Data-centre technicians need a short single-mode duplex patch cord: one round cable holding both fibres, with a slim duplex LC connector at each end. It links transceivers and panel ports in full racks, where the next connector sits directly beside. One person must plug and unplug it from the aisle, by hand, without touching the neighbours or interrupting their links. Send and receive are often found crossed on site, so the technician must be able to swap them there without tools and without handling or twisting bare fibre. The tips must arrive clean.

The cord stays plugged in for years in air that may be damp, and is snagged sideways now and then. It is a middle-priced product: buyers order by the hundred and compare prices, but a failed link costs them more than the cord.

We have injection moulding, turning, milling, stamping, die casting, tube cutting, spring winding, and fibre assembly and polishing, with the usual cable, ceramic, adhesive and hardware suppliers.

| Subject | Target or limit |
|---|---|
| Volume | 500,000 cords a year |
| Plug faces | IEC 61754-20 / TIA-604-10 |
| Plug pitch | 6.25 ± 0.05 mm |
| Nose; latching plane behind its front | 4.42–4.52 mm square; 8.5–8.7 mm |
| Ferrule force, mated (0.5 mm retreat) | 5–6 N |
| Connector width (next port) | 13 mm at most |
| Connector length, tip to cable exit | 80 mm at most |
| Cord length, tip to tip | 1 m at least |
| Insertion force | 20 N at most |
| Release force | 3–20 N |
| Straight pull on cable | 50 N |
| Sideways pull on cable, either way | 19.4 N, no lasting damage |
| Service air | -25 to +70 °C, dry or damp |
| Moulded plastics | UL 94 V-0 |

---

**What the crowded panel asks for**

The standard fixes the front of each plug. My freedom lies behind it, in a space 13 mm wide. Three loads matter: 50 N along the cable, 19.4 N across it, and the hand's push and pull. The cable's pull must never reach the glass, nor work the release.

An ordinary LC latch is pressed down with a finger. A fingertip is wider than the 13 mm between ports, so it would press the neighbour's latch too. I let the hand pull the rear of the connector straight back instead. A sliding shell and its boot turn that pull into latch movement, while the cable is anchored separately to a fixed body. Tugging the cable then loads the latches, and tugging the boot releases them.

**Swapping send and receive**

One way is to unclip the two plugs and exchange them. That crosses the fibres and leaves them loose in the technician's hand. Turning each whole plug half a turn, and then the connector over, also swaps the positions, but twists the fibre if the ferrule turns too. So only the housing turns. The ferrule's flange has flats 1.5 mm apart, which slide in a keyed seat in the body.

The housing's rear block is 5.2 mm square with 0.7 mm corners, which swing at 3.39 mm radius. The neighbour's flat face is 6.25 - 2.6 = 3.65 mm away, so one housing clears the other if they are turned one at a time. A 5.6 mm block would strike. Each housing turns outward, and a visor at its rear meets a stop on the body at either end of the turn.

**The journals and the sideways pull**

The housing turns on a 3.85 mm journal in a 4.0 mm socket. Two snap fingers catch behind a bead, and a closed ring 2.1 mm long behind them takes side load. The sideways pull acts at the shell's tail, 27.5 mm behind the journals' roots: 19.4 × 27.5 / 2 = 267 N·mm each. With a section modulus of 5.5 mm³ that is 49 MPa. A 3 mm journal would see over 100 MPa. Seats, fibre chamber and crimp post are one moulding, so no joint lies between them.

**Room for the fibres**

Each fibre moves 2.8 mm sideways between its guide tube and the common cable. Over 23.4 mm the tightest radius is about L²/6h = 23.4² / (6 × 2.825) = 32 mm. Over 15 mm it would be only 13 mm. This sets a third of the connector's length. I use bend-insensitive fibre, because mating pushes 0.5 mm of each fibre back; what does not slide into the jacket bows in the chamber, more tightly than 30 mm.

**A latch that is lifted from behind**

The latch is a rocker above each housing. Its pivot and spring is a leaf 0.7 mm thick, 3.6 mm long and 4.3 mm wide, running back to a foot, so that a cable pull stretches it. The shell's ramp lifts the tail 2.4 mm, of which play takes about 0.3. The ears must sink 5.05 - 3.4 = 1.65 mm to clear the key block's top. I estimate 1.75 mm, which is thin and needs a test. At 11 degrees the leaf strains 0.7 × 0.192 / (2 × 3.6) = 1.9%.

A single 27-degree ramp would start almost at the toe, and a sideways pull could then work the latch. I steepen its lower end to 38 degrees, which leaves 0.5 mm between ramp and toe and costs 0.75 mm of free stroke. The crest is flat, so the last of the 5 mm stroke does not drive the latch further. With the shell back, the tails stand above their pockets and the housings can turn. Both faces of the shell have pockets, for either polarity.

A steel spring under the fibres returns the shell. At 0.55 N/mm it gives 1.5 N at rest and 4.2 N at full stroke. I don't ask a plastic leaf for this, since moisture would change its force. A 1 mm coiled pin through the shell pushes the spring, and the end of its slot in the body is the stop through which the hand draws the connector out.

**Ferrules**

Each bought zirconia ferrule is pressed into a turned stainless flange, which rests on a 45-degree cone in the housing. The spring has 0.4 mm wire and seven working coils, about 2.46 N/mm. Compressed 2.2 mm when mated, it gives 5.4 N. A PTFE tube leads the fibre out of the flange.

**Materials and moulds**

The standard's front bore leaves a nose wall of (4.47 - 3.1) / 2 = 0.685 mm. PEI would be the stiff choice, but our moulders don't run it this thin, and refuse PC and PPSU below 1.0 mm and filled PBT below 0.8 mm. So housing, body, cover and shell are V-0 polyamide 6. Housing and shell use a grade with PTFE in it, because the ramp depends on low friction.

At one or two million pieces a year, moulds pay. The housing's mould halves draw sideways and form the rocker's profile and the finger windows. The body splits in the ferrules' plane, with pins for the bores; its chamber opens upward for the cover. The body and cover are gated underneath, where the gate marks stand clear of the sliding shell. The shell forms over one drafted core. The elastomer boot strips off a core pin, and the polypropylene caps draw straight. Flanges are turned and their flats milled; the springs are coiled; guide tubes, post liners and brass crimp sleeves are cut from tube. Ferrules, pins, cable and thin-walled heat-shrink are bought.

The aramid yarn is crimped over the body's post. A steel liner inside keeps the post from closing on the fibres. Heat-shrink bonds the jacket to the sleeve.

**Order of assembly**

Ferrules and guide tubes go into their flanges. Boots, shells, heat-shrink and sleeves are threaded on the cable first. The fibres then pass through bodies and springs, and are bonded and polished. The flange flats enter their seats while the springs are still free. The housings snap on, pushed 0.25 mm past their place to clear the bead. Only then is the yarn crimped, so that no slack fibre is shut in. Heat-shrink, cover, return spring, shell, pin and boot follow, then inspection and caps.

**Check against the brief**

- Volume: not shown. 500,000 cords need 4 × 500,000 = 2 million housings and as many polished ferrules a year; mould cavities, cycle times and polishing capacity must be worked out before release. Price: not costed.
- Plug faces: to be tested; they are drawn to the standard, so gauge the first mouldings.
- Pitch: nominally 6.25 mm, but missed with play. The 0.15 mm journal fit lets each plug float 0.075 mm sideways, and it can tilt between the seat's front and the closed ring's rear edge, so that its nose strays up to 0.08 + 11.3 × 0.155 / 9.2 = 0.27 mm. That is 0.5 mm between the two, and damp growth of about 0.7% adds 0.04 mm. The port has to draw them into line; try this on the first mouldings. I ask the buyer whether the limit may apply to centred plugs, 6.25 mm apart dry and 6.29 mm at 50% humidity; if not, a clip that comes off by hand for the swap must hold the housings at pitch, since no moulded journal that close would still turn. Much damper air takes even centred plugs past 6.30 mm, a miss that the resin named under the sideways pull must cure.
- Nose and latching plane: met as moulded, 4.47 and 8.6 mm, and at 50% humidity, about 4.50 and 8.66 mm. Much damper air can swell both past their limits, a miss that the resin named under the sideways pull must cure.
- Ferrule force: met at nominal sizes, 5.4 N. The spring's rate must hold within 7% to stay above 5 N, so measure the first batch.
- Width: met, 12.0 mm, or 12.35 mm over the caps.
- Neighbours undisturbed: to be tested. Shells side by side leave 13 - 12 = 1 mm between them, so try the grip by hand in a full panel with live links.
- Length: met, 68.3 mm, or 73.3 mm with the boot pulled.
- Cord length: met, about 1.16 m.
- Insertion: to be tested. While pushed home the springs take 2 × 2.45 × 2.46 = 12 N, and latch friction adds to that.
- Release: the lower limit is met, since the return spring alone needs 4.2 N at full stroke. The upper is to be tested; I estimate 4 to 8 N with friction up to 0.2. Near 0.3 a latch may stick.
- Straight pull: to be tested. With the ferrule spring each plug carries 30.4 N: 10 MPa of direct tension in the leaf and about 26 MPa of bearing at the finger tips. The port holds the ears about 1 mm above the leaf and 8.7 mm in front of its pivot, so the pull also tips them down, toward release. Friction at the catch prevents this above about 1 / 8.7 = 0.12; below that the leaf must help, and may let go where the catch is shallow. The PTFE grade may be that slippery, so pull it in the port with the shallowest catch, dry and damp.
- Sideways pull: missed in damp air. Dry polyamide should carry 49 MPa, though I estimate that the connector bends some 10 degrees; this is to be tested. Damp, I estimate that the connector bends some 28 degrees without breaking and keeps several of them. The ears may also sink 1.0 mm, against a catch that can be as little as 0.95 mm. A stiffer resin that takes up little water is the cure, for housing, body and cover (left in polyamide, the cover would outgrow its rebate), and needs a moulder who can fill these walls. The leaf's 1.9% strain, and the snap fingers' 1.5 × 0.6 × 0.325 / 3.6² = 2.3% as a housing goes on, must then be checked against what that resin bears, and the release force worked out again.
- Service air: missed in damp air, by the pitch, nose, latching plane and sideways pull; the rest is to be tested.
- Years in the port: not shown. The latches' creep under the ferrule springs' steady 5.4 N a plug must be worked out for the new resin, then tested warm and damp.
- Moulded plastics: to be tested. V-0 grades are specified, but the rating must hold at the nose's 0.685 mm wall and where pieces thin to about 0.4 mm.
- Swapping without tools or twisted fibre: met by the turning housings and keyed flanges. The caps come off first.
- Clean tips: each has a cap, which keeps out dust but not water.

**Still polyamide, still loose on the journals**

The model that follows has neither the new resin nor a clip across the housings. The resin holds up release; the clip does so only if the buyer refuses the float.

design.py (build123d, millimetres) builds the pieces and their assembly, and ends with product, the parts list, where each made piece names the folder of its shop programs.

FILE: design.py
"""LC uniboot duplex patch cord with pull-boot release and turning plug housings.

Connector pieces are drawn along y, which runs back from the front of the plug's nose; z is up from the ferrules' axis.
"""
from math import cos, radians, sin, tan

from build123d import *


# Mating face: LC duplex plug, IEC 61754-20 / TIA-604-10
PITCH = 6.25
NOSE, NOSE_R, NOSE_CHAMFER = 4.47, 0.4, 0.35
MOUTH_D, MOUTH_DEPTH = 3.1, 3.4
KEY_W, KEY_TOP, KEY_FRONT, KEY_BACK = 3.3, 3.4, 1.2, 5.7
CATCH, EAR_W, EAR_TOP, LEVER_W, LEVER_ANGLE = 8.6, 4.3, 5.05, 2.3, 14
FERRULE_D, FERRULE_L, FERRULE_TIP, FERRULE_PROUD, FERRULE_CHAMFER = 1.249, 6.5, -1.8, 4.95, 0.25
GLASS_D, MATED = 0.125, 0.5  # the ferrule retreats by MATED in the adapter

PLAY = 0.1  # a side, between mouldings that slide
FIT = 0.15  # on the diameter or width, where one piece turns or keys in another
DRAFT, ROOT_R = 0.5, 0.3

# Plug housing
BLOCK, BLOCK_R, BLOCK_FRONT, BLOCK_BACK = 5.2, 0.7, 13.3, 20.5
THROAT_D, CONE_FRONT, BORE_FRONT_D, BORE_D, SOCKET_D = 2.1, 3.8, 2.95, 3.1, 4  # bore
SOCKET_FRONT, FINGER_TIP, FINGER_ROOT, FINGER_W, SLIT = 13.9, 14.8, 18.4, 1.8, 0.5  # the closed ring behind the slits bears a sideways pull
HOOK_D, RAMP_FRONT, RAMP_BACK = 3.2, 15.1, 16.3  # inside the fingers
OVERTRAVEL = 0.25  # a housing can be pushed this far past its place on the body, so that its bent fingers clear the bead
VISOR_Z = 1.5  # the housing's visor meets the body's stop just past 0 and 180 degrees
NOTCH_FRONT, NOTCH_BACK, NOTCH_FLOOR = 6, 9, 1  # the ears' skirts sink into the nose's corners

# Rocker latch
ROCKER_FRONT, ROCKER_BACK, ROCKER_W, ROCKER_TOP, ROCKER_UNDER = 7.4, 28.4, 4.3, 7.2, 5.5
EAR_FLAT, EAR_UNDER, EAR_FRONT_UNDER = 0.5, 4.1, 4.25
SKIRT_TIP, SKIRT_LAND, SKIRT_UNDER, SKIRT_GAP = 6.2, 0.1, 3.7, 3.2  # they carry the lead-in down to the key's top
WAIST_FRONT, WAIST_BACK, CROWN_BACK, TAIL_FRONT = 13.7, 15, 24.5, 25.5
CROWN_R, TAIL_R, HEEL_R = 6, 2, 1
LEAF_FRONT, LEAF_BACK, LEAF_Z, LEAF_T, LEAF_GAP = 16.1, 19.7, 3.55, 0.7, 0.6  # the rocker's pivot and spring
TOE_Y, TOE_Z, TOE_R, TOE_ANGLE, LATCH_SWING = 27, 2.9, 0.4, 55, 14.5  # the tail's toe rides on the shell's ramp

# Flange, guide tube and spring
FLANGE_NOSE_D, FLANGE_D, FLANGE_BACK, FERRULE_SEAT_D, FLANGE_BORE = 1.9, 2.7, 5.8, 1.238, 1
STEM_D, STEM_FLATS, STEM_BACK, STEM_HOLE_D, LEAD_IN = 1.85, 1.5, 13.6, 0.9, 0.1
TUBE_D, TUBE_BORE, TUBE_L, TUBE_GRIP = 0.95, 0.75, 6, 2
SPRING_D, SPRING_WIRE, SPRING_COILS, SPRING_FITTED, SPRING_FREE = 2.75, 0.4, 7, 5.5, 7.2  # 5.4 N when mated
FERRULE_TRAVEL = 0.8

# Body, with both spring seats and the crimp post; its cover, and the post's liner
SEAT_D, SEAT_BEAD_LAND, FUNNEL, WAY_W, WAY_H = 2.9, 0.3, 0.15, 1.9, 1.2
BODY_W, BODY_H, BODY_R, BODY_FRONT, BODY_BACK = 10.2, 4.4, 0.9, 21.5, 38.5
BODY_SHOULDER_D, BODY_SHOULDER, BODY_BACK_D, BODY_WALL = 10.7, 30.4, 4.9, 0.9
CHAMBER_W, CHAMBER_FRONT, CHAMBER_SHOULDER, CHAMBER_BACK_W = 8.1, 23, 29.5, 2.2
COVER_Z, LEDGE = 1.3, 0.3
COVER_GATE_Y = 30.5  # on its underside, behind the pin's island and between the fibres
BODY_GATE_Y = 22  # on its underside, in front of the pin's slot and over the shell's groove
POST_D, POST_BORE, POST_L, COLLAR_D, COLLAR_L = 2.8, 1.5, 4.6, 3.1, 0.9
LINER_D, LINER_L = 1.7, 5
GROOVES, GROOVE_PITCH, GROOVE_DEPTH = 4, 0.8, 0.1

# Return spring, under the fibres, and the pin by which it pushes the shell
RETURN_D, RETURN_WIRE, RETURN_COILS, RETURN_FITTED, RETURN_FREE = 1.9, 0.28, 23, 13.6, 16.3  # 1.5 N at rest, 4.2 N pulled
RETURN_Z, TROUGH_WALL = -1.9, 0.5
PIN_D, PIN_BORE, PIN_L, PIN_Y = 1, 0.6, 8, 23  # coiled spring pin, ISO 8750, as fitted

# Cable and crimp
CABLE_D = 2
BUFFER_D, JACKET_BORE, YARN, JACKET_FRONT, JACKET_BACK = 0.6, 1.4, 0.1, 44.2, 51
FIBRES_MEET = 41  # from the guide tubes to here each fibre makes an S of more than 30 radius
SLEEVE_D, SLEEVE_WALL, SLEEVE_L, CRIMP_FLATS, CRIMP_L = 3.9, 0.25, 4.4, 3.4, 3.2
SHRINK_WALL, SHRUNK_WALL, SHRINK_BACK = 0.15, 0.25, 50  # on the sleeve and on the jacket

# Release shell
SHELL_W, SHELL_H, SHELL_R, SHELL_BACK, SHELL_BACK_D, SHELL_BLEND = 12, 7, 2, 46, 5.4, 1.5
FLANK = [(6.4, 30.6), (4.1, 36.2), (2.9, 41.5)]  # radius and y: a cone, then an arc into the neck
WINDOW_W, WINDOW_L, WINDOW_Y = 1.8, 3.4, 34.8
STROKE, CAM_ANGLE, CAM_FOOT = 5, 27, 2.8  # of the ramp's lift, play takes 0.3; the rest sinks the ears 1.75, below the key's top
CAM_KNEE, RELIEF_ANGLE = 3.9, 38  # below its knee the ramp falls clear of the toe, so that a sideways pull doesn't work the latch
LIP_TOP, LIP_LAND, LIP_W, POCKET_BACK = 5.3, 0.5, 5.2, 28.8  # cam lip and pocket of each latch tail
CRIMP_ROOM_D, SPIGOT_D, SPIGOT_BORE, SPIGOT_L, BEAD_D, BEAD_L, BEAD_LAND = 4.4, 3.8, 2.7, 3.2, 4.5, 1.5, 0.3

# Boot
BOOT_BACK, BOOT_BACK_D, BOOT_BORE, BOOT_R = 66.5, 4.2, 2.3, 0.8
SLOTS, SLOT_W, SLOT_FIRST, SLOT_PITCH, SLOT_WEB = 6, 0.5, 51, 2.4, 1.6  # bending slots

# Dust cap
CAP_W, CAP_R, CAP_END_R, CAP_FRONT, CAP_BACK, CAP_DRAFT = 6.1, 1, 0.8, -4, 6.6, 1
CAP_WALL, WELL_W, RIB_R, RIB_L, RIB_GRIP = 0.9, 3.9, 0.5, 3, 0.075

# Lay of the cord
COIL_R, COIL_Y = 82.5, 188

FLANGE_FRONT = FERRULE_TIP + FERRULE_PROUD
FERRULE_BACK = FERRULE_TIP + FERRULE_L
SEAT_FRONT = FLANGE_BACK + SPRING_FITTED
FLATS_FRONT = SEAT_FRONT - FERRULE_TRAVEL
SEAT_FLOOR = STEM_BACK + FERRULE_TRAVEL
TUBE_FRONT = STEM_BACK - TUBE_GRIP
CHAMBER_BACK = BODY_BACK - BODY_WALL
RETURN_FRONT = PIN_Y + PIN_D / 2
RETURN_BACK = RETURN_FRONT + RETURN_FITTED
POST_BACK = BODY_BACK + POST_L
SLEEVE_FRONT = POST_BACK - SLEEVE_L
SPIGOT_BACK = SHELL_BACK + SPIGOT_L
VISOR_BACK = BODY_FRONT - PLAY
BODY_FACE = VISOR_BACK + OVERTRAVEL  # just inside the shell's mouth
PIVOT_Y = LEAF_FRONT + (LEAF_BACK - LEAF_FRONT) / 3
AXIS_Z = LIP_TOP  # the connectors lie on their lower lips


def across(y):
    """The plane across the connector at y; its normal points to the rear."""
    return Plane(origin=(0, y, 0), x_dir=(1, 0, 0), z_dir=(0, 1, 0))


def both_sides(half):
    """A plan outline from its right half."""
    return half + [(-x, y) for x, y in reversed(half)]


def both_faces(half):
    """A side outline from its upper half."""
    return half + [(y, -z) for y, z in reversed(half)]


def slope(z, angle):
    """The point (y, z) on a slope that rises forward from the latch's toe."""
    return TOE_Y - (z - TOE_Z) / tan(radians(angle)), z


def make_skirt_gap():
    """The room between the ears' skirts, under the front of the lever."""
    with BuildPart() as gap:
        with BuildSketch(Plane.YZ):
            Polygon((KEY_BACK, TOE_Z), (CATCH, TOE_Z), (CATCH, EAR_UNDER), (ROCKER_FRONT, EAR_FRONT_UNDER),
                    (ROCKER_FRONT, EAR_TOP), (KEY_BACK, EAR_TOP), align=None)
        extrude(amount=SKIRT_GAP / 2, both=True)
    return gap.part


def make_rocker():
    """The latch: ears with a lead-in at the front, a cam tail behind, and under it a leaf that takes the cable's pull lengthwise."""
    toe, heel, tail = (TOE_Y, TOE_Z), (ROCKER_BACK, TOE_Z), (ROCKER_BACK, ROCKER_TOP)
    crown = (CATCH + (ROCKER_TOP - EAR_TOP) / tan(radians(LEVER_ANGLE)), ROCKER_TOP)
    under, over = LEAF_Z - LEAF_T / 2, LEAF_Z + LEAF_T / 2
    root, foot, crook = (LEAF_BACK, under), (VISOR_BACK, over), slope(ROCKER_UNDER, TOE_ANGLE)
    with BuildPart() as rocker:
        with BuildSketch(Plane.YZ) as side:
            with BuildLine():
                Polyline((LEAF_FRONT, over + LEAF_GAP), (LEAF_BACK, over + LEAF_GAP), (BODY_FRONT, ROCKER_UNDER),
                         crook, toe, heel, tail, crown, (CATCH, EAR_TOP), (CATCH - EAR_FLAT, EAR_TOP),
                         (SKIRT_TIP, KEY_TOP), (SKIRT_TIP, KEY_TOP - SKIRT_LAND), (CATCH, SKIRT_UNDER), (CATCH, EAR_UNDER),
                         (LEAF_FRONT, under), root, (LEAF_BACK, BLOCK / 2), (VISOR_BACK, BLOCK / 2), foot, (LEAF_FRONT, over))
                TangentArc((LEAF_FRONT, over), (LEAF_FRONT, over + LEAF_GAP), tangent=(-1, 0))
            make_face()
            for corner, radius in ((toe, TOE_R), (heel, HEEL_R), (tail, TAIL_R), (crown, CROWN_R), (crook, HEEL_R), (root, ROOT_R), (foot, ROOT_R)):
                fillet(side.vertices().sort_by_distance(corner)[0], radius)
        extrude(amount=EAR_W / 2, both=True)
        # The lever keeps the standard's width as far as the nose can enter a port
        with BuildSketch():
            Polygon(*both_sides([(EAR_W / 2, SKIRT_TIP), (EAR_W / 2, CATCH), (LEVER_W / 2, CATCH), (LEVER_W / 2, WAIST_FRONT),
                                 (ROCKER_W / 2, WAIST_BACK), (ROCKER_W / 2, CROWN_BACK), (LEVER_W / 2, TAIL_FRONT),
                                 (LEVER_W / 2, POCKET_BACK)]), align=None)
        extrude(amount=2 * ROCKER_TOP, mode=Mode.INTERSECT)
        add(make_skirt_gap(), mode=Mode.SUBTRACT)
    return rocker.part


def make_housing_bore():
    """Mouth, cone for the flange, spring bore, and the socket with a ramp inside each finger."""
    cone_back = CONE_FRONT + (BORE_FRONT_D - THROAT_D) / 2
    with BuildPart() as bore:
        with BuildSketch():
            Polygon((0, 0), (MOUTH_D / 2, 0), (MOUTH_D / 2, MOUTH_DEPTH), (THROAT_D / 2, MOUTH_DEPTH), (THROAT_D / 2, CONE_FRONT),
                    (BORE_FRONT_D / 2, cone_back), (BORE_D / 2, SOCKET_FRONT), (HOOK_D / 2, SOCKET_FRONT), (HOOK_D / 2, RAMP_FRONT),
                    (SOCKET_D / 2, RAMP_BACK), (SOCKET_D / 2, BODY_FRONT), (0, BODY_FRONT), align=None)
        revolve(axis=Axis.Y)
        with BuildSketch(across(SOCKET_FRONT)):
            Circle(SOCKET_D / 2)
            Rectangle(BLOCK, FINGER_W, mode=Mode.SUBTRACT)
        extrude(amount=BLOCK_BACK - SOCKET_FRONT)
    return bore.part


def make_plug_housing():
    with BuildPart() as housing:
        with BuildSketch(across(0)):
            RectangleRounded(NOSE, NOSE, NOSE_R)
        extrude(amount=BLOCK_FRONT)
        chamfer(housing.edges().group_by(Axis.Y)[0], NOSE_CHAMFER)
        with BuildSketch(across(NOTCH_FRONT)):
            with Locations((0, -NOTCH_FLOOR)), GridLocations(SKIRT_GAP - 2 * PLAY + NOSE, 0, 2, 1):
                RectangleRounded(NOSE, NOSE, ROOT_R, align=(Align.CENTER, Align.MAX))
        extrude(amount=NOTCH_BACK - NOTCH_FRONT, mode=Mode.SUBTRACT)
        with BuildSketch(across(BLOCK_FRONT)):
            RectangleRounded(BLOCK, BLOCK, BLOCK_R)
        extrude(amount=BLOCK_BACK - BLOCK_FRONT)
        # Key block
        with BuildSketch(Plane.YZ) as key:
            with Locations((KEY_FRONT, 0)):
                Rectangle(KEY_BACK - KEY_FRONT, KEY_TOP, align=Align.MIN)
            fillet(key.vertices().group_by(Axis.Y)[-1], ROOT_R)
        extrude(amount=KEY_W / 2, both=True)
        # Visor: the top wall runs on over the body's stop
        with BuildSketch(across(BLOCK_BACK)):
            RectangleRounded(BLOCK, BLOCK, BLOCK_R)
            with Locations((0, -VISOR_Z)):
                Rectangle(BLOCK, BLOCK, align=(Align.CENTER, Align.MIN), mode=Mode.SUBTRACT)
        extrude(amount=VISOR_BACK - BLOCK_BACK)
        add(make_rocker())
        add(make_housing_bore(), mode=Mode.SUBTRACT)
        # A snap finger in each side wall catches behind the seat's bead
        with BuildSketch(Plane.YZ):
            with Locations((SOCKET_FRONT, 0)):
                Rectangle(FINGER_TIP - SOCKET_FRONT, FINGER_W + 2 * SLIT, align=(Align.MIN, Align.CENTER))
                with GridLocations(0, FINGER_W + SLIT, 1, 2):
                    SlotOverall(FINGER_ROOT - SOCKET_FRONT, SLIT, align=(Align.MIN, Align.CENTER))
        extrude(amount=BLOCK, both=True, mode=Mode.SUBTRACT)
    return housing.part


def make_ferrule():
    with BuildPart() as ferrule:
        with BuildSketch(across(FERRULE_TIP)):
            Circle(FERRULE_D / 2)
            Circle(GLASS_D / 2, mode=Mode.SUBTRACT)
        extrude(amount=FERRULE_L)
        tip, tail = ferrule.edges().filter_by(GeomType.CIRCLE).group_by(SortBy.RADIUS)[-1].sort_by(Axis.Y)
        chamfer(tip, FERRULE_CHAMFER)
        chamfer(tail, PLAY)
    return ferrule.part


def flange_outline():
    """Radius and y from front to back; the cone lies in the housing's."""
    return [(FLANGE_NOSE_D / 2, FLANGE_FRONT), (FLANGE_NOSE_D / 2, CONE_FRONT + (FLANGE_NOSE_D - THROAT_D) / 2),
            (FLANGE_D / 2, CONE_FRONT + (FLANGE_D - THROAT_D) / 2), (FLANGE_D / 2, FLANGE_BACK),
            (STEM_D / 2, FLANGE_BACK), (STEM_D / 2, STEM_BACK - LEAD_IN), (STEM_D / 2 - LEAD_IN, STEM_BACK)]


def make_flange():
    hole, bore, seat = STEM_HOLE_D / 2, FLANGE_BORE / 2, FERRULE_SEAT_D / 2
    with BuildPart() as flange:
        # A stepped bore, with lead-ins for the guide tube and the ferrule
        with BuildSketch():
            Polygon(*flange_outline(), (hole + LEAD_IN, STEM_BACK), (hole, STEM_BACK - LEAD_IN), (hole, FLATS_FRONT), (bore, FLATS_FRONT),
                    (bore, FERRULE_BACK), (seat, FERRULE_BACK), (seat, FLANGE_FRONT + LEAD_IN), (seat + LEAD_IN, FLANGE_FRONT), align=None)
        revolve(axis=Axis.Y)
        # Two flats key it in the seat, even with the spring at its free length, so that the fibre never twists
        with BuildSketch(across(FLATS_FRONT)):
            Rectangle(FLANGE_D, FLANGE_D)
            Rectangle(FLANGE_D, STEM_FLATS, mode=Mode.SUBTRACT)
        extrude(amount=STEM_BACK - FLATS_FRONT, mode=Mode.SUBTRACT)
    return flange.part


def make_guide_tube():
    with BuildPart() as tube:
        with BuildSketch(across(TUBE_FRONT)):
            Circle(TUBE_D / 2)
            Circle(TUBE_BORE / 2, mode=Mode.SUBTRACT)
        extrude(amount=TUBE_L)
    return tube.part


def make_coil(outer, wire, length):
    with BuildPart() as spring:
        with BuildSketch():
            Circle(outer / 2)
            Circle(outer / 2 - wire, mode=Mode.SUBTRACT)
        extrude(amount=length)
    return spring.part


def make_ferrule_spring():
    return make_coil(SPRING_D, SPRING_WIRE, SPRING_FITTED)


def make_return_spring():
    return make_coil(RETURN_D, RETURN_WIRE, RETURN_FITTED)


def make_pin():
    with BuildPart() as pin:
        Cylinder(PIN_D / 2, PIN_L)
        chamfer(pin.edges().filter_by(GeomType.CIRCLE), LEAD_IN)
        Hole(PIN_BORE / 2)
    return pin.part


def make_seat_bore():
    """A funnel and a keyed socket for the flange's stem, whose floor ends the ferrule's travel, and a wide way in which the fibre begins its bend."""
    with BuildPart() as bore:
        for y, grow in ((SEAT_FRONT, FIT + 2 * FUNNEL), (SEAT_FRONT + 2 * FUNNEL, FIT)):
            with BuildSketch(across(y)):
                Circle((STEM_D + grow) / 2)
                Rectangle(SEAT_D, STEM_FLATS + grow, mode=Mode.INTERSECT)
        loft()
        extrude(bore.faces().sort_by(Axis.Y)[-1], amount=SEAT_FLOOR - SEAT_FRONT - 2 * FUNNEL)
        with BuildSketch(across(SEAT_FLOOR)):
            SlotOverall(WAY_W, WAY_H)
        extrude(amount=CHAMBER_FRONT + ROOT_R - SEAT_FLOOR, taper=DRAFT)
    return bore.part


def make_seat():
    """Nose, snap bead, groove for the fingers, and the journal on which the housing turns."""
    r, groove, journal = SEAT_D / 2, (HOOK_D - FIT) / 2, (SOCKET_D - FIT) / 2
    root = (journal, BODY_FACE)
    with BuildPart() as seat:
        with BuildSketch() as side:
            Polygon((0, SEAT_FRONT), (r, SEAT_FRONT), (r, SOCKET_FRONT + OVERTRAVEL), (journal, FINGER_TIP - SEAT_BEAD_LAND), (journal, FINGER_TIP),
                    (groove, FINGER_TIP), (groove, RAMP_FRONT + 2 * PLAY), (journal, RAMP_BACK + 2 * PLAY), root,
                    (BODY_H, BODY_FACE), (0, CHAMBER_FRONT), align=None)
            fillet(side.vertices().sort_by_distance(root)[0], ROOT_R - PLAY / 2)
            Rectangle(SOCKET_D + BODY_H, 2 * BODY_FACE, mode=Mode.INTERSECT)
        revolve(axis=Axis.Y)
    return seat.part


def make_body_form(grow=0, front=BODY_FACE):
    """The outside of the closed body; grown by the play, it is the room in the shell."""
    shoulder_r = BODY_SHOULDER_D / 2 + grow
    with BuildPart() as form:
        with BuildSketch(across(front)):
            RectangleRounded(BODY_W + 2 * grow, BODY_H + 2 * grow, BODY_R + grow)
        extrude(amount=BODY_BACK - front, taper=DRAFT)
        with BuildSketch():
            Polygon((0, BODY_FRONT), (shoulder_r, BODY_FRONT), (shoulder_r, BODY_SHOULDER),
                    (BODY_BACK_D / 2 + grow, BODY_BACK), (0, BODY_BACK), align=None)
        revolve(axis=Axis.Y, mode=Mode.INTERSECT)
    return form.part


def chamber_plan(grow=0):
    """The chamber's outline, round the island in which the pin slides."""
    with BuildSketch() as plan:
        Polygon(*both_sides([(CHAMBER_W / 2, CHAMBER_FRONT), (CHAMBER_W / 2, CHAMBER_SHOULDER), (CHAMBER_BACK_W / 2, CHAMBER_BACK)]), align=None)
        with Locations((0, PIN_Y)):
            SlotCenterToCenter(2 * STROKE, PIN_D + 2 * (PLAY + TROUGH_WALL + LEDGE), rotation=90, mode=Mode.SUBTRACT)
        fillet(plan.vertices().filter_by(lambda v: abs(v.Y - PIN_Y - STROKE) > PLAY), ROOT_R)
        if grow:
            offset(amount=grow)
    return plan.sketch


def make_chamber():
    """The room in which the fibres part and bow, over the return spring's tunnel, and the rebate for the cover."""
    floor = BODY_WALL - BODY_H / 2
    with BuildPart() as chamber:
        with BuildSketch(Plane.XY.offset(floor)):
            add(chamber_plan())
        extrude(amount=COVER_Z - floor)
        with BuildSketch(across(BODY_FRONT)):
            with Locations((0, -RETURN_Z)):
                Circle(RETURN_D / 2 + PLAY + TROUGH_WALL)
        extrude(amount=BODY_BACK - BODY_FRONT, mode=Mode.SUBTRACT)
        with BuildSketch(Plane.XY.offset(COVER_Z)):
            add(chamber_plan(LEDGE))
        extrude(amount=BODY_H / 2 - COVER_Z)
    return chamber.part

def make_post_bore():
    with BuildPart() as bore:
        with BuildSketch(across(CHAMBER_BACK)):
            Circle(POST_BORE / 2)
        extrude(amount=POST_BACK - CHAMBER_BACK)
        with BuildSketch(across(POST_BACK)):
            Circle(LINER_D / 2)
        extrude(amount=-LINER_L)
    return bore.part


def make_post_liner():
    """A steel tube that bears the crimp, so that the post can't close on the fibres."""
    with BuildPart() as liner:
        with BuildSketch(across(POST_BACK)):
            Circle(LINER_D / 2)
            Circle(POST_BORE / 2, mode=Mode.SUBTRACT)
        extrude(amount=-LINER_L)
    return liner.part


def post_outline(front, grow=0):
    """Radius and y of the crimp post: a waist, and a collar that locks the crimp."""
    return [(POST_D / 2 + grow, front), (POST_D / 2 + grow, SLEEVE_FRONT + CRIMP_L),
            (COLLAR_D / 2 + grow, POST_BACK - COLLAR_L), (COLLAR_D / 2 + grow, POST_BACK)]

def make_body():
    """One moulding from the spring seats to the crimp post: it sets the pitch and bears a sideways pull without a joint."""
    with BuildPart() as body:
        with GridLocations(PITCH, 0, 2, 1):
            add(make_seat())
        with BuildSketch(across(SEAT_FRONT)):
            RectangleRounded(BODY_W, BODY_H, BODY_R)
        extrude(amount=BODY_FACE - SEAT_FRONT, mode=Mode.INTERSECT)
        add(make_body_form())
        # Stop between the plug housings
        with BuildSketch(across(BODY_FACE)):
            Rectangle(PITCH, 2 * (VISOR_Z - PLAY))
        extrude(amount=BLOCK_BACK + OVERTRAVEL - BODY_FACE)
        # Grooved crimp post
        with BuildSketch():
            Polygon((0, BODY_BACK), *post_outline(BODY_BACK), (0, POST_BACK), align=None)
            with Locations((POST_D / 2, SLEEVE_FRONT + CRIMP_L / 2)), GridLocations(0, GROOVE_PITCH, 1, GROOVES):
                Rectangle(2 * GROOVE_DEPTH, GROOVE_PITCH / 2, mode=Mode.SUBTRACT)
        revolve(axis=Axis.Y)
        with GridLocations(PITCH, 0, 2, 1):
            add(make_seat_bore(), mode=Mode.SUBTRACT)
        add([make_chamber(), make_post_bore()], mode=Mode.SUBTRACT)
        # A trough cages the return spring; the slot's end meets the pin at the end of the stroke
        with BuildSketch(across(RETURN_FRONT - PLAY)):
            with Locations((0, BODY_H / 2 - RETURN_Z)):
                SlotCenterToCenter(BODY_H, RETURN_D + 2 * PLAY, rotation=90)
        extrude(amount=RETURN_FITTED + PLAY, mode=Mode.SUBTRACT)
        with BuildSketch():
            with Locations((0, RETURN_FRONT + STROKE)):
                SlotOverall(STROKE + PIN_D + PLAY, PIN_D + 2 * PLAY, rotation=90, align=(Align.MAX, Align.CENTER))
        extrude(amount=BODY_H, both=True, mode=Mode.SUBTRACT)
    return body.part


def make_cover():
    """It lies in the body's rebate, under the shell, and keeps the fibres off the sliding face."""
    with BuildPart() as cover:
        with BuildSketch(Plane.XY.offset(COVER_Z)):
            add(chamber_plan(LEDGE - PLAY / 2))
        extrude(amount=BODY_H / 2)
        add(make_body_form(), mode=Mode.INTERSECT)
    return cover.part


def make_cable_end():
    """The cable's stripped end: the jacket stops behind the post, and only the yarn spreads over it."""
    with BuildPart() as end:
        with BuildSketch():
            Polygon(*post_outline(SLEEVE_FRONT, YARN), (JACKET_BORE / 2 + YARN, JACKET_FRONT), (CABLE_D / 2, JACKET_FRONT),
                    (CABLE_D / 2, JACKET_BACK), (JACKET_BORE / 2, JACKET_BACK), (JACKET_BORE / 2, JACKET_FRONT - YARN),
                    *reversed(post_outline(SLEEVE_FRONT)), align=None)
        revolve(axis=Axis.Y)
    return end.part


def make_crimp_sleeve():
    """As crimped: a hexagon that pinches the yarn in front of the post's collar; its rear stays round."""
    with BuildPart() as sleeve:
        with BuildSketch():
            Polygon(*post_outline(SLEEVE_FRONT, YARN)[:-1], (SLEEVE_D / 2 - SLEEVE_WALL, POST_BACK - COLLAR_L),
                    (SLEEVE_D / 2 - SLEEVE_WALL, POST_BACK), (SLEEVE_D / 2, POST_BACK), (SLEEVE_D / 2, SLEEVE_FRONT), align=None)
        revolve(axis=Axis.Y)
        with BuildSketch(across(SLEEVE_FRONT)):
            Circle(SLEEVE_D)
            RegularPolygon(CRIMP_FLATS / 2, 6, major_radius=False, mode=Mode.SUBTRACT)
        extrude(amount=CRIMP_L, mode=Mode.SUBTRACT)
    return sleeve.part


def make_shrink_tube():
    """As shrunk: its hot-melt lining bonds the jacket to the whole length of the sleeve."""
    bore = [(SLEEVE_D / 2, SLEEVE_FRONT), (SLEEVE_D / 2, POST_BACK), (CABLE_D / 2, JACKET_FRONT), (CABLE_D / 2, SHRINK_BACK)]
    walls = [SHRINK_WALL, SHRINK_WALL, SHRUNK_WALL, SHRUNK_WALL]
    with BuildPart() as tube:
        with BuildSketch():
            Polygon(*reversed(bore), *[(r + wall, y) for (r, y), wall in zip(bore, walls)], align=None)
        revolve(axis=Axis.Y)
    return tube.part


def make_shell_room():
    """The inside of the release shell; its step meets the body's back as the forward stop."""
    neck = POST_BACK + 2 * PLAY
    with BuildPart() as room:
        add(make_body_form(PLAY, BODY_FRONT))
        with BuildSketch():
            Polygon((0, BODY_FRONT), (CRIMP_ROOM_D / 2 + (neck - BODY_FRONT) * tan(radians(DRAFT)), BODY_FRONT), (CRIMP_ROOM_D / 2, neck),
                    ((SPIGOT_BORE + PLAY) / 2, SHELL_BACK), (SPIGOT_BORE / 2, SPIGOT_BACK), (0, SPIGOT_BACK), align=None)
        revolve(axis=Axis.Y)
        # A groove closes the return spring's trough
        with BuildSketch(across(RETURN_BACK + PLAY)):
            with Locations((0, -RETURN_Z)):
                Circle((RETURN_D + PLAY) / 2)
        extrude(amount=BODY_FRONT - RETURN_BACK - PLAY, taper=-DRAFT)
    return room.part


def spigot_outline():
    """The barbed tail of the shell, and the socket of the boot."""
    bead = SPIGOT_BACK - BEAD_L
    return [(SPIGOT_D / 2, SHELL_BACK), (SPIGOT_D / 2, bead), (BEAD_D / 2, bead), (BEAD_D / 2, bead + BEAD_LAND), (SPIGOT_D / 2 - PLAY, SPIGOT_BACK)]


def make_release_shell():
    shoulder, waist, neck = FLANK
    crest, knee = slope(LIP_TOP, CAM_ANGLE), slope(CAM_KNEE, CAM_ANGLE)
    foot = (knee[0] + (CAM_KNEE - CAM_FOOT) / tan(radians(RELIEF_ANGLE)), CAM_FOOT)
    with BuildPart() as shell:
        # A flat sleeve that flows into a round neck
        with BuildSketch():
            with BuildLine():
                Polyline(neck, (SHELL_BACK_D / 2, SHELL_BACK), *spigot_outline(), (0, SPIGOT_BACK), (0, BODY_FRONT), (shoulder[0], BODY_FRONT), shoulder)
                cone = Line(shoulder, waist)
                TangentArc(waist, neck, tangent=cone % 1)
            make_face()
        revolve(axis=Axis.Y)
        with BuildSketch(across(BODY_FRONT)):
            RectangleRounded(SHELL_W, SHELL_H, SHELL_R)
        extrude(amount=SPIGOT_BACK - BODY_FRONT, mode=Mode.INTERSECT)
        fillet(shell.edges().filter_by(GeomType.BSPLINE), SHELL_BLEND)
        # Cam lips and pockets on both faces, so that the latches work either way up; the pockets' cheeks keep the housings from turning
        with BuildPart():
            with BuildSketch(across(BODY_FRONT)):
                with GridLocations(PITCH, 0, 2, 1):
                    Ellipse(LIP_W / 2, ROCKER_UNDER)
            extrude(amount=POCKET_BACK - BODY_FRONT)
            with BuildSketch(Plane.YZ):
                Polygon(*both_faces([(BODY_FRONT, PIN_L / 2), (crest[0] - LIP_LAND, LIP_TOP), crest, (POCKET_BACK, SHELL_H / 2)]), align=None)
            extrude(amount=SHELL_W, both=True, mode=Mode.INTERSECT)
        # A bridge between the lips takes the pin
        with BuildSketch():
            with Locations((0, PIN_Y)):
                Rectangle(PITCH, 2 * (PIN_Y - BODY_FRONT))
        extrude(amount=PIN_L / 2, both=True)
        with Locations((0, PIN_Y)):
            Hole(PIN_D / 2)
        with BuildSketch(Plane.YZ.offset(-PITCH / 2), Plane.YZ.offset(PITCH / 2)):
            Polygon(*both_faces([(POCKET_BACK, LIP_TOP), crest, knee, foot]), align=None)
        extrude(amount=LEVER_W / 2 + PLAY, both=True, mode=Mode.SUBTRACT)
        # The cover shows through a window
        with BuildSketch():
            with Locations((0, WINDOW_Y)):
                RectangleRounded(WINDOW_W, WINDOW_L, ROOT_R)
        extrude(amount=SHELL_H, mode=Mode.SUBTRACT)
        add(make_shell_room(), mode=Mode.SUBTRACT)
    return shell.part


def boot_bore():
    return [*spigot_outline(), (SPIGOT_BORE / 2 + PLAY, SPIGOT_BACK), (BOOT_BORE / 2, BOOT_BACK)]


def make_boot():
    with BuildPart() as boot:
        with BuildSketch() as wall:
            Polygon(*boot_bore(), (BOOT_BACK_D / 2, BOOT_BACK), (SHELL_BACK_D / 2, SHELL_BACK), align=None)
            fillet(wall.vertices().group_by(Axis.Y)[-1].sort_by(Axis.X)[-1], BOOT_R)
        revolve(axis=Axis.Y)
        # Pairs of slots, each square to the last, let it bend both ways
        for k in range(SLOTS):
            with BuildSketch(across(SLOT_FIRST + k * SLOT_PITCH)):
                Circle(SHELL_BACK_D)
                Rectangle(SLOT_WEB, 3 * SHELL_BACK_D, rotation=90 * k, mode=Mode.SUBTRACT)
            extrude(amount=SLOT_W, mode=Mode.SUBTRACT)
    return boot.part


def make_cap_room():
    """The inside of the dust cap: a well round the ferrule and a socket for the nose."""
    with BuildPart() as room:
        with BuildSketch(across(0)):
            RectangleRounded(WELL_W, WELL_W, 2 * ROOT_R)
        extrude(amount=CAP_FRONT + CAP_WALL, taper=CAP_DRAFT)
        fillet(room.edges().group_by(Axis.Y)[0], ROOT_R)
        with BuildSketch(across(0)):
            RectangleRounded(NOSE + PLAY, NOSE + PLAY, NOSE_R)
        extrude(amount=CAP_BACK, taper=-DRAFT)
        # Notch for the key block and the ears' skirts
        with BuildSketch():
            Polygon(*both_sides([(KEY_W / 2 + PLAY, KEY_FRONT - PLAY), (KEY_W / 2 + 2 * PLAY, NOTCH_FRONT),
                                 (EAR_W / 2 + PLAY, NOTCH_FRONT), (EAR_W / 2 + FIT, CAP_BACK)]), align=None)
        extrude(amount=CAP_W / 2)
        # Two ribs grip the sides of the nose
        with BuildSketch(across(0)):
            with GridLocations(NOSE + 2 * (RIB_R - RIB_GRIP), 0, 2, 1):
                Circle(RIB_R)
        extrude(amount=RIB_L, mode=Mode.SUBTRACT)
    return room.part


def make_dust_cap():
    with BuildPart() as cap:
        with BuildSketch(across(CAP_BACK)):
            RectangleRounded(CAP_W, CAP_W, CAP_R)
        extrude(amount=CAP_FRONT - CAP_BACK, taper=CAP_DRAFT)
        fillet(cap.edges().group_by(Axis.Y)[0], CAP_END_R)
        add(make_cap_room(), mode=Mode.SUBTRACT)
    return cap.part


def cord_path():
    """Points and headings from one cable end through a turn and a half to the other; the last half turn lies on the first."""
    low, high = CABLE_D / 2, 1.5 * CABLE_D + PLAY
    path = [([-COIL_R, y, AXIS_Z], [0, 1, 0]) for y in (JACKET_BACK, BOOT_BACK + STROKE)]
    for angle in range(0, 541, 45):
        a, rise = radians(angle), min(max(angle / 180 - 1, 0), 1)
        path.append(([-COIL_R * cos(a), COIL_Y + COIL_R * sin(a), low + (high - low) * rise], [sin(a), cos(a), 0]))
    return path + [([COIL_R, y, AXIS_Z], [0, -1, 0]) for y in (BOOT_BACK + STROKE, JACKET_BACK)]


if __name__ == "__main__":
    housing, ferrule, flange, guide_tube = make_plug_housing(), make_ferrule(), make_flange(), make_guide_tube()
    spring, body, cover, cap = make_ferrule_spring(), make_body(), make_cover(), make_dust_cap()
    liner, cable_end, sleeve, shrink_tube = make_post_liner(), make_cable_end(), make_crimp_sleeve(), make_shrink_tube()
    shell, boot, return_spring, pin = make_release_shell(), make_boot(), make_return_spring(), make_pin()

    END_X = {1: -COIL_R, 2: COIL_R}
    PLUGS = {1: (1, -1), 2: (1, 1), 3: (2, -1), 4: (2, 1)}  # plug: its connector and its side
    PLUG_X = {k: END_X[e] + side * PITCH / 2 for k, (e, side) in PLUGS.items()}
    ends = [Pos(x, 0, AXIS_Z) for x in END_X.values()]
    plugs = [Pos(x, 0, AXIS_Z) for x in PLUG_X.values()]

    assembly = Compound(children=[
        *[end * body for end in ends],  # Body
        *[end * cover for end in ends],  # Cover
        *[end * liner for end in ends],  # Post liner
        *[plug * Pos(0, FLANGE_BACK, 0) * Rot(-90, 0, 0) * spring for plug in plugs],  # Ferrule spring
        *[plug * flange for plug in plugs],  # Flange
        *[plug * ferrule for plug in plugs],  # Ferrule
        *[plug * guide_tube for plug in plugs],  # Guide tube
        *[plug * housing for plug in plugs],  # Plug housing
        *[plug * cap for plug in plugs],  # Dust cap
        *[end * cable_end for end in ends],  # Cable end
        *[end * sleeve for end in ends],  # Crimp sleeve
        *[end * shrink_tube for end in ends],  # Heat-shrink tube
        *[end * Pos(0, RETURN_FRONT, RETURN_Z) * Rot(-90, 0, 0) * return_spring for end in ends],  # Return spring
        *[end * shell for end in ends],  # Release shell
        *[end * Pos(0, PIN_Y, 0) * pin for end in ends],  # Pin
        *[end * boot for end in ends],  # Boot
    ])

    BACK, FRONT, UP, DOWN = [0, 1, 0], [0, -1, 0], [0, 0, 1], [0, 0, -1]
    BLUE, YELLOW = "#2c669e plastic", "#f2ea3c plastic"
    CAP_OFF = 12

    def connector_steps(e):
        a, b = 2 * e - 1, 2 * e
        return [
            {"put": [f"Body-{e}"]},
            {"put": [f"Post liner-{e}"], "from": BACK, "travel": 8},
            {"put": [f"Ferrule spring-{a}", f"Ferrule spring-{b}"], "from": FRONT, "travel": 10},
            *[{"put": [f"@ferrule {k}"], "from": FRONT, "travel": 20} for k in (a, b)],
            {"put": [f"Plug housing-{a}", f"Plug housing-{b}"], "from": FRONT, "travel": 32},
            {"put": [f"Cable end-{e}"], "from": BACK, "travel": 10},
            {"put": [f"Crimp sleeve-{e}"], "from": BACK, "travel": 16},
            {"put": [f"Heat-shrink tube-{e}"], "from": BACK, "travel": 16},
            {"put": [f"Cover-{e}"], "path": [[0, 0, BODY_H / 2 - COVER_Z + PLAY], [0, 2 * STROKE, 0], [0, 0, 8]]},
            {"put": [f"Return spring-{e}"], "from": DOWN, "travel": 8},
            {"put": [f"Release shell-{e}"], "from": BACK, "travel": 32},
            {"put": [f"Pin-{e}"], "from": UP, "travel": 12},
            {"put": [f"Boot-{e}"], "from": BACK, "travel": 8},
            *[{"put": [f"Dust cap-{k}"], "from": FRONT, "travel": CAP_OFF} for k in (a, b)],
        ]

    product = {
        "name": "LC uniboot duplex single-mode patch cord",
        "yearly": 500000,
        "pieces": {
            # Housing and shell are of a grade with PTFE in it, whose friction is under 0.2
            "Plug housing": {"folder": "plug_housing", "material": "PA6 V0", "finish": BLUE},
            "Body": {"folder": "body", "material": "PA6 V0", "finish": "white plastic"},
            "Cover": {"folder": "cover", "material": "PA6 V0", "finish": "white plastic"},
            "Release shell": {"folder": "release_shell", "material": "PA6 V0", "finish": BLUE},
            "Boot": {"folder": "boot", "material": "TPE", "finish": BLUE},  # a V-0 grade of about 50 Shore D
            "Dust cap": {"folder": "dust_cap", "material": "PP V0", "finish": "#efedf5 plastic"},
            "Flange": {"folder": "flange", "material": "stainless steel 303", "finish": "stainless steel"},
            "Guide tube": {"folder": "guide_tube", "material": "PTFE", "finish": "white plastic"},
            "Ferrule spring": {"folder": "ferrule_spring", "material": "stainless steel 304", "finish": "stainless steel"},
            "Return spring": {"folder": "return_spring", "material": "stainless steel 304", "finish": "stainless steel"},
            "Pin": {"bought": "coiled spring pin ISO 8750 1 x 8", "material": "stainless steel 304", "finish": "stainless steel"},
            "Post liner": {"folder": "post_liner", "material": "stainless steel 304", "finish": "stainless steel"},
            "Crimp sleeve": {"folder": "crimp_sleeve", "material": "brass C260", "finish": "brass", "set": True},
            "Ferrule": {"bought": "LC zirconia ferrule 1.249 x 6.5, single-mode, UPC", "material": "ceramic", "finish": "white ceramic", "grams": 0.05},
            # The cable ends are one length with the cord between them, and their flared part is mostly aramid yarn
            "Cable end": {"bought": "duplex cable 2.0, bend-insensitive single-mode G.657.A2, plenum jacket, aramid yarn", "material": "PVC", "finish": YELLOW},
            "Heat-shrink tube": {"bought": "heat-shrink tube 4.5 / 1.5 for fibre connectors, wall 0.3 when fully shrunk, adhesive-lined polyolefin", "material": "HDPE", "finish": "black plastic"},
        },
        "bodies": {
            "frame": [],
            **{f"boot {e}": [f"Release shell-{e}", f"Boot-{e}", f"Pin-{e}"] for e in END_X},
            **{f"plug {k}": [f"Plug housing-{k}"] for k in PLUGS},
            **{f"ferrule {k}": [f"Flange-{k}", f"Ferrule-{k}", f"Guide tube-{k}"] for k in PLUGS},
            **{f"cap {k}": [f"Dust cap-{k}"] for k in PLUGS},
        },
        "joins": [
            # The fibre's epoxy also bonds the ferrule, and the guide tube, whose PTFE is etched for it
            *[[f"{piece}-{k}", f"Flange-{k}", "press"] for k in PLUGS for piece in ("Ferrule", "Guide tube")],
            # One crimp: the sleeve pinches the yarn on the post, and the post on its liner
            *[[f"{piece}-{e}", f"Cable end-{e}", "crimp"] for e in END_X for piece in ("Crimp sleeve", "Body")],
            *[[f"Post liner-{e}", f"Body-{e}", "crimp"] for e in END_X],
            # Shrunk on by heat, and bonded by its lining
            *[[f"Heat-shrink tube-{e}", f"{piece}-{e}", "press"] for e in END_X for piece in ("Cable end", "Crimp sleeve")],
            *[[f"Boot-{e}", f"Release shell-{e}", "snap"] for e in END_X],
            *[[f"Pin-{e}", f"Release shell-{e}", "press"] for e in END_X],
            # This snap only keeps the housing on: it still turns
            *[[f"Plug housing-{k}", f"Body-{e}", "snap"] for k, (e, side) in PLUGS.items()],
        ],
        "joints": [
            *[{"name": f"pull {e}", "type": "slide", "on": "frame", "moves": f"boot {e}", "at": [x, BODY_FRONT, AXIS_Z], "axis": BACK,
               "range": [0, STROKE]} for e, x in END_X.items()],
            *[{"name": f"polarity {k}", "type": "hinge", "on": "frame", "moves": f"plug {k}", "at": [PLUG_X[k], FINGER_TIP, AXIS_Z],
               "axis": [0, side, 0], "range": [0, 180], "after": {f"pull {e}": STROKE}, "lifted": True,
               "holds_by": [f"Plug housing-{k}", f"Release shell-{e}"]} for k, (e, side) in PLUGS.items()],
            *[{"name": f"mate {k}", "type": "slide", "on": "frame", "moves": f"ferrule {k}", "at": [x, FLANGE_BACK, AXIS_Z], "axis": BACK,
               "range": [0, FERRULE_TRAVEL]} for k, x in PLUG_X.items()],
            # A cap sticks on its housing's nose by two ribs; both come off before a housing is turned
            *[{"name": f"uncap {k}", "type": "slide", "on": "frame", "moves": f"cap {k}", "at": [x, 0, AXIS_Z], "axis": FRONT,
               "range": [0, CAP_OFF], "loose": True} for k, x in PLUG_X.items()],
        ],
        "limbs": [{"name": f"latch {k}", "of": f"Plug housing-{k}", "at": [0, PIVOT_Y, LEAF_Z], "axis": [1, 0, 0], "range": [0, LATCH_SWING],
                   "box": [[-BLOCK / 2, NOTCH_FRONT, (BLOCK / 2 + TOE_Z) / 2], [BLOCK / 2, POCKET_BACK, ROCKER_TOP + PLAY]]} for k in PLUGS],
        "followers": [{"joint": f"latch {k}", "between": [f"latch {k}", f"Release shell-{e}"], "toward": -1} for k, (e, side) in PLUGS.items()],
        "stops": [
            *[{"joint": f"pull {e}", "at": at, "between": [f"{piece}-{e}", f"Body-{e}"]}
              for e in END_X for at, piece in ((0, "Release shell"), (STROKE, "Pin"))],
            # The toe in its pocket sets 0 and 180 degrees; the visor meets the stop some 2 degrees beyond
            *[{"joint": f"polarity {k}", "at": at, "between": [f"Plug housing-{k}", f"Body-{e}"]} for k, (e, side) in PLUGS.items() for at in (0, 180)],
            *[{"joint": f"mate {k}", "at": 0, "between": [f"Flange-{k}", f"Plug housing-{k}"]} for k in PLUGS],
            *[{"joint": f"mate {k}", "at": FERRULE_TRAVEL, "between": [f"Flange-{k}", f"Body-{e}"]} for k, (e, side) in PLUGS.items()],
        ],
        "springs": [
            *[{"copy": f"Ferrule spring-{k}", "from": [f"ferrule {k}", [x, FLANGE_BACK, AXIS_Z]], "to": ["frame", [x, SEAT_FRONT, AXIS_Z]]}
              for k, x in PLUG_X.items()],
            *[{"copy": f"Return spring-{e}", "from": [f"boot {e}", [x, RETURN_FRONT, AXIS_Z + RETURN_Z]],
               "to": ["frame", [x, RETURN_BACK, AXIS_Z + RETURN_Z]]} for e, x in END_X.items()],
        ],
        "cables": [
            {"d": CABLE_D, "finish": YELLOW, "through": [["frame", point, way] for point, way in cord_path()]},
            # Two buffered fibres run through the jacket from ferrule to ferrule, A to B; only their ends are drawn
            *[{"d": BUFFER_D, "finish": "white plastic", "through": [
                *[[f"ferrule {k}", [PLUG_X[k], y, AXIS_Z], BACK] for y in (FERRULE_BACK, TUBE_FRONT + TUBE_L)],
                *[["frame", [END_X[e] + side * BUFFER_D / 2, y, AXIS_Z], BACK] for y in (FIBRES_MEET, JACKET_BACK)]]}
              for k, (e, side) in PLUGS.items()],
        ],
        "order": [
            *[{"group": f"ferrule {k}", "steps": [{"put": [f"Flange-{k}"]}, {"put": [f"Ferrule-{k}"], "from": FRONT, "travel": 5},
                                                  {"put": [f"Guide tube-{k}"], "from": BACK, "travel": 12}]} for k in PLUGS],
            *connector_steps(1),
            {"group": "far end", "steps": connector_steps(2)},
            {"put": ["@far end"], "from": UP, "travel": 20},
        ],

        "show": [
            {"move": {f"uncap {k}": CAP_OFF for k in PLUGS}, "seconds": 1},
            {"move": {f"mate {k}": MATED for k in PLUGS}, "seconds": 0.6},
            {"move": {"pull 1": STROKE, "pull 2": STROKE, **{f"mate {k}": 0 for k in PLUGS}}, "seconds": 1.2},
            {"move": {"polarity 1": 180, "polarity 3": 180}, "seconds": 1.2},
            {"move": {"polarity 2": 180, "polarity 4": 180}, "seconds": 1.2},
            {"move": {"pull 1": 0, "pull 2": 0}, "seconds": 0.8},
        ],
        "stands": False,  # it is held in the hand, or hangs in its adapters

        "spec": {
            "mates": [["Plug housing-1", "LC duplex plug"], ["Plug housing-3", "LC duplex plug"]],
            "swap": {"pull": BACK, "grip": "Release shell-1", "release": "pull 1", "tools": False},
            "work": [{"drive": "pull 1", "by": "finger", "out": "latch 1", "travel": 11}],
            "loads": [{"on": "Cable end-1", "newtons": 50, "way": BACK}, {"joint": "pull 1", "newtons": 20},
                      {"on": "Release shell-1", "newtons": 19.4, "way": DOWN, "at": [END_X[1], SPIGOT_BACK, AXIS_Z]}],
        },
    }
